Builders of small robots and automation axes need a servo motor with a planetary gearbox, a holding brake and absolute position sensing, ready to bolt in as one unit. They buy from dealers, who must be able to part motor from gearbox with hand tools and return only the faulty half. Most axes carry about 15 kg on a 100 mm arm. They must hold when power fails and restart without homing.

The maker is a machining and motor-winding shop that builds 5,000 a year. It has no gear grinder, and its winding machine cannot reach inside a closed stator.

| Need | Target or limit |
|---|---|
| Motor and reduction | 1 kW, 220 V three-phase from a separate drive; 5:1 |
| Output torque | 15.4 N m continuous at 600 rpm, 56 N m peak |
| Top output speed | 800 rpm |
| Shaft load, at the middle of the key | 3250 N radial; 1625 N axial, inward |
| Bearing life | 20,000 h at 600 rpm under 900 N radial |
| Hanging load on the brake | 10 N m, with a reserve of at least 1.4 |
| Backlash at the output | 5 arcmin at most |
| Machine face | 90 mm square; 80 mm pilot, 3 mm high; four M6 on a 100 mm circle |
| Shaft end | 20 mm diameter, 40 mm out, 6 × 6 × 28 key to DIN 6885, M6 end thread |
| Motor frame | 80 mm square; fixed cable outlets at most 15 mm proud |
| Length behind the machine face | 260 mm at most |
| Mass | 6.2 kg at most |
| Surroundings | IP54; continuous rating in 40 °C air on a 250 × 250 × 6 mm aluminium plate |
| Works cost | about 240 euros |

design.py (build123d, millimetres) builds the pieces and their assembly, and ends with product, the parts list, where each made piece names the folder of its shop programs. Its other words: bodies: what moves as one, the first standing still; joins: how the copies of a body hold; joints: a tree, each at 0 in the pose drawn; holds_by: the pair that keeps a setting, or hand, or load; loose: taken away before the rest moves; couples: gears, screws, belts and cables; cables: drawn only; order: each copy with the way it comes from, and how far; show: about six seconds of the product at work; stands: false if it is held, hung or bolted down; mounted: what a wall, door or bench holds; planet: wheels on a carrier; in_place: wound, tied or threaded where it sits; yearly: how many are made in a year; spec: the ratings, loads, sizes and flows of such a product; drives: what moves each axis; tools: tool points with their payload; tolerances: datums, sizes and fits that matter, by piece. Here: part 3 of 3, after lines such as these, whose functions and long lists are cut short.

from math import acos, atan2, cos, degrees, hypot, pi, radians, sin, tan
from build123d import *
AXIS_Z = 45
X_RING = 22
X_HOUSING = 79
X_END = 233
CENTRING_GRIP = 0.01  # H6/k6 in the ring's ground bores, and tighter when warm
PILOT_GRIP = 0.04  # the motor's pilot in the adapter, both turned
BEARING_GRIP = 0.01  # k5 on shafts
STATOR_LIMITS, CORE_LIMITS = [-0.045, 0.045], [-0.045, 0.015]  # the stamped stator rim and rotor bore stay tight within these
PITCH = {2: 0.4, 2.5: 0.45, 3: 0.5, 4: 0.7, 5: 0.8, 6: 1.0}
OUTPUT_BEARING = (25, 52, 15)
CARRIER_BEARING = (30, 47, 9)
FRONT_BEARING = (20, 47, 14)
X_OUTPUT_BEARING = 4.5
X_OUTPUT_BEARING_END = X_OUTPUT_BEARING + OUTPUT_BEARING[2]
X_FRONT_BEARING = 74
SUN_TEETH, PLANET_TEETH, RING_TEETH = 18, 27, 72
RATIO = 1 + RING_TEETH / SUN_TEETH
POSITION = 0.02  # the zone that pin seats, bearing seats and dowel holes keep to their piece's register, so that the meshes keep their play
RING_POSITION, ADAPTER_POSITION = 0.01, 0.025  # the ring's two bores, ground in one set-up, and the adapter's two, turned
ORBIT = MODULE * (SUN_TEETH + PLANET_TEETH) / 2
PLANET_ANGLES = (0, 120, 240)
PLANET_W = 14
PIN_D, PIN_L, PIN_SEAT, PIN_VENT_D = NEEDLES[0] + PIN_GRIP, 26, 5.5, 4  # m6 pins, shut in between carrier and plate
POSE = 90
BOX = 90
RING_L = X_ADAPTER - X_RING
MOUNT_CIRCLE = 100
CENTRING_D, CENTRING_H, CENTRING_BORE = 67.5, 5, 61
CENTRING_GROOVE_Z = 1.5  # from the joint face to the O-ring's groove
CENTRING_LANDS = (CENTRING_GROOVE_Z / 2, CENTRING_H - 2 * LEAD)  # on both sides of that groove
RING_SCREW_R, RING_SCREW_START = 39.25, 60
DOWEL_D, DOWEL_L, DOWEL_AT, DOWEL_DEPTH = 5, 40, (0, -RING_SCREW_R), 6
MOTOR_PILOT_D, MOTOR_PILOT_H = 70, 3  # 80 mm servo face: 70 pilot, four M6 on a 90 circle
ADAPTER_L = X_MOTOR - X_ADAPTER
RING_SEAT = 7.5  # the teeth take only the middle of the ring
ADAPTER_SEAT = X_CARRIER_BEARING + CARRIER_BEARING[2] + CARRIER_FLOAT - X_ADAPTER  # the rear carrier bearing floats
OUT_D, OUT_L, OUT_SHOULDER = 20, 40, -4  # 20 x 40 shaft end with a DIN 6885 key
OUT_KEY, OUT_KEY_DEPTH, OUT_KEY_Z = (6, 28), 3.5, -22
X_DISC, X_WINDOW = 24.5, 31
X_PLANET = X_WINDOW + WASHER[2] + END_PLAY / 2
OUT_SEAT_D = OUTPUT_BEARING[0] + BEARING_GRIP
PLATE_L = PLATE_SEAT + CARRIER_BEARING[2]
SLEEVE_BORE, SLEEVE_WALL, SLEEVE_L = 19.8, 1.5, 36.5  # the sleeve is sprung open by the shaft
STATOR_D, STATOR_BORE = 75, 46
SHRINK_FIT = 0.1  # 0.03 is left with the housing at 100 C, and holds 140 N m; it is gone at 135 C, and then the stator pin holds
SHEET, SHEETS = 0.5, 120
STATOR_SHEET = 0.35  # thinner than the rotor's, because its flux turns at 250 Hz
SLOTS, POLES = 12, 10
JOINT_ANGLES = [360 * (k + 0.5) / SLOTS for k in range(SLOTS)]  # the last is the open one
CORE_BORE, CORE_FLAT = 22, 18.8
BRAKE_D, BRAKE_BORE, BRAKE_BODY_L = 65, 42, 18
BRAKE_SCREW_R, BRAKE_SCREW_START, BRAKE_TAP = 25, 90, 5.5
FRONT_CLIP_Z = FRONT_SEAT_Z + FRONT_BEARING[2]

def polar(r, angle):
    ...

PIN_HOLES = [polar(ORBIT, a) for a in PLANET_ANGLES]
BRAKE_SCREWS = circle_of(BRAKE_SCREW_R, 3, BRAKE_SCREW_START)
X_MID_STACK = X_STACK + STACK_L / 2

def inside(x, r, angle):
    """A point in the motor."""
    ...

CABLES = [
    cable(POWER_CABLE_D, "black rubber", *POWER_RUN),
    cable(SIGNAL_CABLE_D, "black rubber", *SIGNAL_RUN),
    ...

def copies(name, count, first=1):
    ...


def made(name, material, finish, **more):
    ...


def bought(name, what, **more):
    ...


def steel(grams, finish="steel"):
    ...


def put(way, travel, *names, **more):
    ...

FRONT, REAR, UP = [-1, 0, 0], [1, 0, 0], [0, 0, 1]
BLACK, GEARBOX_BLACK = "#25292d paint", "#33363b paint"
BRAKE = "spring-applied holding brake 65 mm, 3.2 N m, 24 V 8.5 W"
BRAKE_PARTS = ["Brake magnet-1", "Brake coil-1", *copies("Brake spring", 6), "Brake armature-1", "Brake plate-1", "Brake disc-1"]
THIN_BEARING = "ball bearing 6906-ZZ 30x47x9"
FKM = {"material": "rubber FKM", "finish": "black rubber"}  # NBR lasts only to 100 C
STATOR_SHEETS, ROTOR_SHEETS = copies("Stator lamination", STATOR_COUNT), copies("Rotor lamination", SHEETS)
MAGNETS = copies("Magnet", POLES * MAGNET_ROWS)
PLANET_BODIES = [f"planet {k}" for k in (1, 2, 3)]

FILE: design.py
def radial(angle):
    return [0, *(round(v, 4) for v in polar(1, angle))]


def zone(point, d=POSITION):
    return {"at": point, "position": d}


def sized(d, z, limits, angle=0):
    """The limits of a fitting diameter, on its size as drawn."""
    return {"at": [*polar(d / 2, angle), z], "size": limits}


def true_to(face, register, *zones):
    """Round features that keep their position to a seating face and a register."""
    return {"general": "ISO 2768-mK", "datums": [face, register], "features": list(zones)}


product = {
    "name": "Geared AC servo actuator, 80 mm frame, 1 kW, 5:1",
    "yearly": 5000,
    "pieces": {
        **made("Output flange", "aluminium 6061-T6", GEARBOX_BLACK),
        **made("Ring gear", "alloy steel 42CrMo4", "nickel"),
        **made("Adapter", "aluminium 6061-T6", GEARBOX_BLACK),
        **made("Carrier", "alloy steel 42CrMo4", "steel"),
        **made("Carrier plate", "steel C45", "steel"),
        **made("Sun", "case-hardening steel 16MnCr5", "steel"),
        **made("Planet", "case-hardening steel 16MnCr5", "steel"),
        **made("Thrust washer", "spring steel", "steel"),
        **made("Front shield", "aluminium A380", BLACK),
        **made("Stator housing", "aluminium 6063-T6", BLACK),
        **made("Brake housing", "aluminium 6063-T6", BLACK),
        **made("Rear shield", "aluminium A380", BLACK),
        **made("Encoder cap", "aluminium A380", BLACK),
        **made("Clamp plate", "PPS-GF40", "#25292d plastic"),
        **made("Outlet block", "aluminium A380", BLACK),
        **made("Outlet gasket", "rubber FKM", "black rubber"),
        **made("Power grommet", "rubber FKM", "black rubber"),
        **made("Cable saddle", "PPS-GF40", "#25292d plastic"),
        **made("Stator lamination", "electrical steel M270-35A", "steel"),
        **made("Rotor lamination", "electrical steel M400-50A", "steel"),
        **made("Tooth insulator", "PPS-GF40", "#e6dcc0 plastic"),
        **made("Connection ring", "FR4", "green plastic"),
        **made("Motor shaft", "alloy steel 42CrMo4", "steel"),
        **made("Balance ring", "aluminium 7075-T6", "aluminium"),
        **made("Magnet hub", "brass C360", "brass"),
        **made("Encoder board", "FR4", "green plastic"),
        **bought("Coil", "enamelled copper wire 0.85 mm, class F, 32 turns of the 220 V motor winding", material="copper", finish="copper", grams=26),
        **bought("Slot liner", "aramid slot paper 0.2 mm, class F", material="aramid paper", finish="#efe8d0 plastic", grams=0.35),
        **bought("Magnet", "rotor magnet NdFeB N42SH, loaf 29.7 x 10.6 x 3.4", material="NdFeB", finish="nickel", grams=7.5),
        **bought("Magnet band", "resin-impregnated glass-fibre banding tape 0.2 mm", material="glass fibre", finish="#c9b36a plastic", grams=3),
        **bought("Sensor magnet", "diametral disc magnet NdFeB N35SH 10x2.5", material="NdFeB", finish="nickel", grams=1.5),
        **bought("Brake magnet", BRAKE, **steel(207, "zinc steel"),
                 threads=[{"male": False, "d": 3, "pitch": PITCH[3], "from": [*p, BRAKE_BODY_L], "to": [*p, BRAKE_BODY_L - BRAKE_TAP]} for p in BRAKE_SCREWS]),
        **bought("Brake coil", BRAKE, material="copper", finish="copper", grams=42),
        **bought("Brake spring", BRAKE, material="spring steel", finish="steel", grams=0.3),
        **bought("Brake armature", BRAKE, **steel(69, "zinc steel")),
        **bought("Brake plate", BRAKE, **steel(47, "zinc steel")),
        **bought("Brake disc", BRAKE, material="friction lining", finish="#5a4632 plastic", grams=12),
        **bought("Brake hub", "toothed brake hub 35.5 x 12, bore 17 with keyway", **steel(51)),
        # All ball bearings are ordered as ZZ, with steel shields
        **bought("Output bearing outer", "BEARING 6205", grams=92), **bought("Output bearing inner", "BEARING 6205", grams=36),
        **bought("Carrier bearing outer", THIN_BEARING, **steel(30)), **bought("Carrier bearing inner", THIN_BEARING, **steel(19)),
        **bought("Front bearing outer", "BEARING 6204", grams=76), **bought("Front bearing inner", "BEARING 6204", grams=30),
        **bought("Rear bearing outer", "BEARING 6002", grams=21), **bought("Rear bearing inner", "BEARING 6002", grams=9),
        **bought("Needle cage", "needle roller bearing cage K8x11x13", **steel(3)),
        **bought("Planet pin", "hardened ground dowel ISO 8734 8 m6 x 26, 60 HRC", **steel(10)),
        **bought("Dowel", "ISO2338 5x40"),
        **bought("Stator pin", "spring pin ISO 8752 4x4", **steel(0.25, "blackened steel")),
        **bought("Output key", "parallel key DIN 6885 A 6x6x28", **steel(7.5)),
        **bought("Hub key", "parallel key DIN 6885 A 5x5x10", **steel(1.7)),
        **bought("Bore circlip", "circlip DIN 472 47x1.75", material="spring steel", finish="blackened steel", grams=6, flexible=True),
        **bought("Flange circlip", "circlip DIN 472 52x2", material="spring steel", finish="blackened steel", grams=8, flexible=True),
        **bought("Output circlip", "circlip DIN 471 25x1.2", **steel(2, "blackened steel"), flexible=True),
        **bought("Hub circlip", "circlip DIN 471 17x1", **steel(0.8, "blackened steel"), flexible=True),
        **bought("Bore shim", "shim ring DIN 988 42x52x0.5", **steel(2.9)), **bought("Shaft shim", "precision shim ring 25x32x0.5", **steel(1.2)),
        **bought("Wave washer", "bearing preload wave washer 31x26x0.4, 3 free", **steel(0.7, "blackened steel"), flexible=True),
        **bought("Output seal", "shaft lip seal A 25x40x5 FKM", **FKM, grams=7),
        **bought("Motor seal", "shaft lip seal DIN 3760 A 20x32x5 FKM", material="rubber FKM", finish="#5b3a29 plastic", grams=4),
        **bought("Front O-ring", "ORING 72x1.5", **FKM), **bought("Rear O-ring", "ORING 71x1.5", **FKM), **bought("Cap O-ring", "ORING 62x1.5", **FKM),
        **bought("Gearbox O-ring", "ORING 65x1.5", **FKM), **bought("Pilot O-ring", "ORING 67x1.5", **FKM),
        **bought("Sealing ring", "aluminium sealing ring 3.1x6x0.5", material="aluminium", finish="aluminium", grams=0.03),
        **bought("Earth washer", "serrated lock washer DIN 6798 A 3.2", **steel(0.06, "zinc steel")),
        **bought("Signal grommet", "cable grommet 6.2x9.5x3 FKM", **FKM, grams=0.2),
        **bought("Cable ferrule", "flanged crimp ferrule for 6.5 mm screened cable", material="brass", finish="tin", grams=0.6),
        **bought("Core bush", "flanged insulating bush for cables 5x6x5, PPS", material="PPS-GF40", finish="#e6dcc0 plastic", grams=0.1),
        **bought("Earth lug", "earth ring terminal DIN 46234 3-1", material="copper", finish="tin", grams=0.55),
        **bought("Shaft sleeve", "protection cap for a keyed 20 shaft, 19.8 x 35, LDPE", material="LDPE", finish="#f1f0b4 plastic", grams=4, flexible=True),
        **bought("Nameplate", "self-adhesive polyester label 41 x 25", material="PET", finish="#bcd6da plastic", grams=0.15),
        **bought("Ratio label", "self-adhesive polyester label 48 x 26", material="PET", finish="white plastic", grams=0.2),
        **bought("Ring screw", "ISO4762 M5x35"), **bought("Adapter screw", "ISO4762 M5x16"), **bought("Motor screw", "ISO4762 M6x20", finish="zinc steel"),
        **bought("Front tie screw", "ISO4762 M4x12", finish="zinc steel"), **bought("Rear tie screw", "ISO4762 M4x45", finish="zinc steel"),
        **bought("Cap screw", "ISO4762 M3x16", finish="zinc steel"), **bought("Outlet screw", "ISO7045 M3x10", finish="zinc steel"),
        **bought("Carrier screw", "ISO10642 M5x16"), **bought("Brake screw", "ISO10642 M3x8"),
        **bought("Hub screw", "ISO10642 M3x10", material="stainless steel 316", finish="stainless steel"),  # not magnetic
        **bought("Earth screw", "ISO7045 M3x6"), **bought("Board screw", "ISO7045 M2.5x6"), **bought("Clamp screw", "ISO7045 M2x8", finish="zinc steel"),
    },
    "bodies": {
        "case": ["Output flange-1"],
        "output": ["Carrier-1", "Carrier plate-1", "Output bearing inner-1", "Carrier bearing inner-1", "Shaft shim-1", "Output circlip-1", "Output key-1",
                   *copies("Carrier screw", 3), *copies("Planet pin", 3), *copies("Thrust washer", 6)],
        "rotor": ["Motor shaft-1", "Sun-1", *copies("Balance ring", 2), *ROTOR_SHEETS, *MAGNETS, "Magnet band-1", "Front bearing inner-1",
                  "Rear bearing inner-1", "Hub key-1", "Brake hub-1", "Hub circlip-1", "Brake disc-1", "Magnet hub-1", "Hub screw-1",
                  "Sensor magnet-1"],
        # The brake disc also floats along its hub, and each needle cage turns at its own speed
        **{body: [f"Planet-{k}", f"Needle cage-{k}"] for k, body in enumerate(PLANET_BODIES, 1)},
        "sleeve": ["Shaft sleeve-1"],
    },
    "joins": [
        # The screws draw these three spigots home.
        ["Output flange-1", "Ring gear-1", "press"], ["Adapter-1", "Ring gear-1", "press"], ["Front shield-1", "Adapter-1", "press"],
        ["Dowel-1", "Ring gear-1", "press"], ["Output seal-1", "Output flange-1", "press"], ["Motor seal-1", "Front shield-1", "press"],
        ["Output bearing inner-1", "Carrier-1", "press"], ["Carrier bearing inner-1", "Carrier plate-1", "press"],
        ["Front bearing inner-1", "Motor shaft-1", "press"], ["Rear bearing inner-1", "Motor shaft-1", "press"],
        # The circlips are sprung in with pliers
        ["Flange circlip-1", "Output flange-1", "snap"], ["Bore circlip-1", "Front shield-1", "snap"],
        ["Output circlip-1", "Carrier-1", "snap"], ["Hub circlip-1", "Motor shaft-1", "snap"],
        ["Output key-1", "Carrier-1", "press"], ["Hub key-1", "Motor shaft-1", "press"],
        *[[pin, seat, "press"] for pin in copies("Planet pin", 3) for seat in ("Carrier-1", "Carrier plate-1")],
        # Thread locker, on the screws that turn.
        *[[screw, "Carrier-1", "glue"] for screw in copies("Carrier screw", 3)], ["Hub screw-1", "Motor shaft-1", "glue"],
        # Anaerobic sealant closes this spigot, whose wall is too thin for an O-ring; the tie screws hold it
        ["Brake housing-1", "Stator housing-1", "glue"],
        ["Sun-1", "Motor shaft-1", "press"], ["Stator pin-1", "Stator housing-1", "press"],
        # The strip carries bonding varnish: the sheets leave the die stacked, and are baked into two solid packs.
        *[[a, b, "glue"] for sheets in (ROTOR_SHEETS, STATOR_SHEETS) for a, b in zip(sheets, sheets[1:])],
        *[[name, "Motor shaft-1", "press"] for name in ROTOR_SHEETS + copies("Balance ring", 2)],
        # The magnets' main bond is the epoxy under them, across 60 laminations each; named here are the rings at their ends and the band
        *[[name, "Magnet band-1", "glue"] for name in MAGNETS],
        *[[name, f"Balance ring-{1 + k // POLES}", "glue"] for k, name in enumerate(MAGNETS)],
        ["Sensor magnet-1", "Magnet hub-1", "glue"], ["Core bush-1", "Stator housing-1", "press"], ["Core bush-2", "Rear shield-1", "press"],
        *[[name, "Stator housing-1", "press"] for name in STATOR_SHEETS],
        # The impregnating resin bonds the whole stator; one or two of its joins are named for each piece
        *[[name, STATOR_SHEETS[0 if k < SLOTS else -1], "glue"] for k, name in enumerate(copies("Tooth insulator", 2 * SLOTS))],
        *[[f"Coil-{k}", name, "glue"] for k in range(1, SLOTS + 1) for name in (f"Tooth insulator-{k}", f"Slot liner-{k}", f"Slot liner-{k + SLOTS}")],
        *[["Connection ring-1", name, "glue"] for name in copies("Tooth insulator", SLOTS, SLOTS + 1)],
        ["Nameplate-1", "Stator housing-1", "glue"], ["Ratio label-1", "Ring gear-1", "glue"],
    ],
    "joints": [
        {"name": "output", "type": "hinge", "on": "case", "moves": "output", "at": [X_OUTPUT_BEARING + 6, 0, AXIS_Z], "axis": FRONT},
        {"name": "rotor", "type": "hinge", "on": "case", "moves": "rotor", "at": [X_FRONT_BEARING + 7, 0, AXIS_Z], "axis": FRONT},
        *[{"name": body, "type": "hinge", "on": "output", "moves": body, "at": inside(X_PLANET + PLANET_W / 2, ORBIT, POSE + a), "axis": FRONT}
          for body, a in zip(PLANET_BODIES, PLANET_ANGLES)],
        {"name": "sleeve", "type": "slide", "on": "output", "moves": "sleeve", "at": [OUT_KEY_Z, 0, AXIS_Z], "axis": FRONT, "range": [0, 45], "loose": True,
         "holds_by": ["Shaft sleeve-1", "Carrier-1"]},
    ],
    "couples": [
        {"follows": "rotor", "drive": "output", "ratio": RATIO, "between": ["Sun-1", "Planet-1"], "planet": True},
        *[{"follows": body, "drive": "output", "ratio": -RING_TEETH / PLANET_TEETH, "between": [f"Planet-{k}", "Ring gear-1"], "planet": True}
          for k, body in enumerate(PLANET_BODIES, 1)],
    ],
    # 3.18 N m rated and 11.6 peak at the rotor, times 5, times 0.97; 4000 rpm at most. The brake holds 16 N m at the output.
    "drives": [{"joint": "output", "by": ["Coil-1", "Magnet-1"], "rated": 15.4, "peak": 56, "speed": 4800, "brake": True}],
    # A bare axis has no payload rating. Its rated torque holds this load on a 100 mm arm; where the load hangs on the brake, two thirds of that arm leave it a factor of 1.6
    "tools": [{"on": "Carrier-1", "at": [OUT_KEY_Z, 0, AXIS_Z], "payload_kg": 15}],

    "tolerances": {
        "Carrier": true_to([OUT_SEAT_D / 2 + 1, 0, X_OUTPUT_BEARING_END], [OUT_SEAT_D / 2, 0, X_OUTPUT_BEARING_END - 5],
                           *(zone([*p, X_WINDOW - PIN_SEAT / 2]) for p in PIN_HOLES)),
        "Carrier plate": true_to([0, ORBIT, 0], [(CARRIER_BEARING[0] + BEARING_GRIP) / 2, 0, PLATE_L - 5], *(zone([*p, PIN_SEAT / 2]) for p in PIN_HOLES)),
        "Output flange": true_to([RING_SCREW_R, 0, X_RING], [(CENTRING_D + CENTRING_GRIP) / 2, 0, X_RING + CENTRING_GROOVE_Z / 2],
                                 zone([OUTPUT_BEARING[1] / 2, 0, X_OUTPUT_BEARING_END - 5]), zone([*DOWEL_AT, X_RING - DOWEL_DEPTH / 2]),
                                 *(sized(CENTRING_D + CENTRING_GRIP, X_RING + z, "js6") for z in CENTRING_LANDS)),
        "Ring gear": true_to([RING_SCREW_R, 0, 0], [CENTRING_D / 2, 0, RING_SEAT / 2],
                             zone([CENTRING_D / 2, 0, RING_L - RING_SEAT / 2], RING_POSITION), zone([*DOWEL_AT, RING_L / 2])),
        "Adapter": true_to([RING_SCREW_R, 0, 0], [(CENTRING_D + CENTRING_GRIP) / 2, 0, -CENTRING_GROOVE_Z / 2],
                           zone([CARRIER_BEARING[1] / 2, 0, ADAPTER_SEAT / 2], ADAPTER_POSITION),
                           {**sized(MOTOR_PILOT_D, ADAPTER_L - MOTOR_PILOT_H / 2, "JS7"), "position": ADAPTER_POSITION}, zone([*DOWEL_AT, DOWEL_DEPTH / 2]),
                           *(sized(CENTRING_D + CENTRING_GRIP, -z, "js6") for z in CENTRING_LANDS)),
        "Front shield": true_to([MOTOR_PILOT_D / 2 + 2, 0, 0], [(MOTOR_PILOT_D + PILOT_GRIP) / 2, 0, -MOTOR_PILOT_H / 2], zone([FRONT_BEARING[1] / 2, 0, FRONT_CLIP_Z - 5]),
                                sized(MOTOR_PILOT_D + PILOT_GRIP, -MOTOR_PILOT_H / 2, "js7")),
        "Stator housing": {"features": [sized(STATOR_D, X_MID_STACK - X_HOUSING, "JS7")]},
        "Stator lamination": {"features": [sized(STATOR_D + SHRINK_FIT, STATOR_SHEET / 2, STATOR_LIMITS, JOINT_ANGLES[0])]},
        "Rotor lamination": {"features": [sized(CORE_BORE, SHEET / 2, CORE_LIMITS, 180)]},
    },
    "cables": CABLES,
    "order": [
        # The two packs are stacked by their dies, not by hand.
        *[{"group": pack, "steps": [{"put": sheets[:1]}, *[put(REAR, 10, name) for name in sheets[1:]]]}
          for pack, sheets in (("stator pack", STATOR_SHEETS), ("rotor pack", ROTOR_SHEETS))],
        # The stator pack is lined and wound while it lies opened out at its hinges; it is drawn rolled shut throughout
        {"group": "stator", "steps": [
            {"put": ["@stator pack"]},
            put(REAR, 70, *copies("Slot liner", SLOTS)), put(REAR, 70, *copies("Slot liner", SLOTS, SLOTS + 1)),
            put(FRONT, 15, *copies("Tooth insulator", SLOTS)),
            put(REAR, 15, *copies("Tooth insulator", SLOTS, SLOTS + 1)),
            {"put": copies("Coil", SLOTS), "in_place": "wound"},
            put(REAR, 15, "Connection ring-1")]},
        {"group": "rotor", "steps": [
            {"put": ["Motor shaft-1"]},
            *[put(REAR, 125, name) for name in ("Balance ring-1", "@rotor pack", "Balance ring-2")],
            *[put(radial(POSE + 360 * k / POLES), 12, name) for k, name in enumerate(MAGNETS)],
            {"put": ["Magnet band-1"], "in_place": "wound"},
            put(FRONT, 25, "Sun-1"), put(UP, 10, "Hub key-1"), put(REAR, 40, "Brake hub-1"), put(REAR, 30, "Hub circlip-1"),
            put(REAR, 25, "Rear bearing outer-1", "Rear bearing inner-1")]},
        {"group": "front end", "steps": [
            {"put": ["Front shield-1"]},
            put(REAR, 25, "Front bearing outer-1", "Front bearing inner-1"), put(REAR, 10, "Bore circlip-1"), put(REAR, 15, "Front O-ring-1"),
            put(REAR, 70, "@rotor"), put(FRONT, 50, "Motor seal-1")]},
        {"group": "rear end", "steps": [
            {"put": ["Rear shield-1"]},
            put(REAR, 15, "Core bush-2"), put(FRONT, 20, "Wave washer-1"), put(FRONT, 15, "Rear O-ring-1"),
            put(FRONT, 20, *BRAKE_PARTS), put(REAR, 20, *copies("Brake screw", 3))]},
        {"group": "planet cage", "steps": [
            {"put": ["Carrier-1"]},
            put(REAR, 35, *copies("Planet pin", 3)), put(REAR, 30, *copies("Thrust washer", 3)), put(REAR, 30, *copies("Needle cage", 3)),
            put(REAR, 30, *copies("Planet", 3)), put(REAR, 15, *copies("Thrust washer", 3, 4)), put(REAR, 15, "Carrier plate-1"),
            put(REAR, 30, *copies("Carrier screw", 3)), put(REAR, 15, "Carrier bearing outer-1", "Carrier bearing inner-1")]},
        {"group": "adapter", "steps": [{"put": ["Adapter-1"]}, put(FRONT, 10, "Gearbox O-ring-2")]},
        {"group": "gearbox", "steps": [
            {"put": ["Output flange-1"]},
            put(REAR, 25, "Output bearing outer-1", "Output bearing inner-1"), put(REAR, 10, "Bore shim-1"), put(REAR, 10, "Flange circlip-1"),
            put(REAR, 70, "@planet cage"), put(FRONT, 55, "Shaft shim-1"), put(FRONT, 55, "Output circlip-1"), put(FRONT, 50, "Output seal-1"),
            put(REAR, 45, "Gearbox O-ring-1"), put(REAR, 45, "Ring gear-1"), put(REAR, 50, "Dowel-1"), put(REAR, 55, *copies("Ring screw", 4)),
            # The gears are greased before the adapter closes them in
            put(REAR, 20, "@adapter"), put(REAR, 30, *copies("Adapter screw", 4)), put(REAR, 10, "Pilot O-ring-1")]},
        {"put": ["Stator housing-1"]}, put(UP, 10, "Stator pin-1"),
        # The housing is hot for this, and wetted with retaining compound; the pack's top notch runs onto the pin.
        put(FRONT, 100, "@stator"),
        # The power cable goes in now, while the connection ring lies open for soldering.
        put(UP, 10, "Core bush-1"), put(UP, 10, "Outlet gasket-1"), put(UP, 10, "Earth washer-1"), put(UP, 10, "Earth lug-1"), put(UP, 12, "Earth screw-1"),
        put(UP, 10, "Cable saddle-1"), put(UP, 12, "Power grommet-1"), put(UP, 20, "Outlet block-1"), put(UP, 15, *copies("Sealing ring", 2)),
        put(UP, 25, *copies("Outlet screw", 2)),
        put(FRONT, 140, "@front end"), put(FRONT, 50, *copies("Front tie screw", 4)), put(REAR, 45, "Brake housing-1"),
        # The rear end slides on, and off again, without force. The brake's springs hold its disc centred while the bearing passes through it;
        # then the brake is released, and the shaft is turned until the hub's teeth drop in.
        put(REAR, 40, "@rear end"), put(REAR, 55, *copies("Rear tie screw", 4)),
        put(REAR, 20, "Magnet hub-1"), put(REAR, 20, "Hub screw-1"), put(REAR, 12, "Sensor magnet-1"), put(REAR, 10, "Encoder board-1"),
        put(REAR, 15, *copies("Board screw", 2)), put(REAR, 20, "Cap O-ring-1"),
        # The brake's leads are soldered to the board. The encoder cable comes made up, with clamp plate, grommet and ferrule on it.
        # Its cores are passed through the cap from outside and soldered while the cap is held aside.
        put(REAR, 25, "Encoder cap-1"), put(REAR, 35, *copies("Cap screw", 4)),
        put(UP, 15, "Cable ferrule-1"), put(UP, 15, "Signal grommet-1"), put(UP, 15, "Clamp plate-1"), put(UP, 20, *copies("Clamp screw", 2)),
        put(FRONT, 50, "@gearbox"), put(REAR, 25, *copies("Motor screw", 4)),
        put(UP, 10, "Output key-1"), put(FRONT, 45, "Shaft sleeve-1"), put([0, -1, 0], 10, "Nameplate-1"), put(UP, 10, "Ratio label-1"),
    ],
    "show": [{"move": {"sleeve": 45}, "seconds": 0.8}, {"move": {"output": 90}, "seconds": 0.8}, {"move": {"output": -90}, "seconds": 1},
             {"move": {"output": 720}, "seconds": 3.4, "steady": True}],
    "stands": False,
    "mounted": ["Output flange-1"],
    "spec": {
        "size": [X_END + OUT_L + SLEEVE_WALL, BOX, None], "grams": 5430, "volts": 220, "watts": 1000, "ip": 54,
        "mates": [["Output flange-1", f"PCD {MOUNT_CIRCLE}"]],
        # Peak torque, and the largest radial and axial loads on a 90 mm reducer: 5.6 kN on the front bearing's static 7.8, and 2.4 on the rear one's 5.
        # The bearings last 20,000 h at 600 rpm under 900 N radial.
        "loads": [{"joint": "output", "newton_metres": 56},
                  {"on": "Carrier-1", "newtons": 3250, "way": [0, 0, -1], "at": [OUT_KEY_Z, 0, AXIS_Z]},
                  {"on": "Carrier-1", "newtons": 1625, "way": REAR, "at": [-OUT_L, 0, AXIS_Z]}],
    },
}
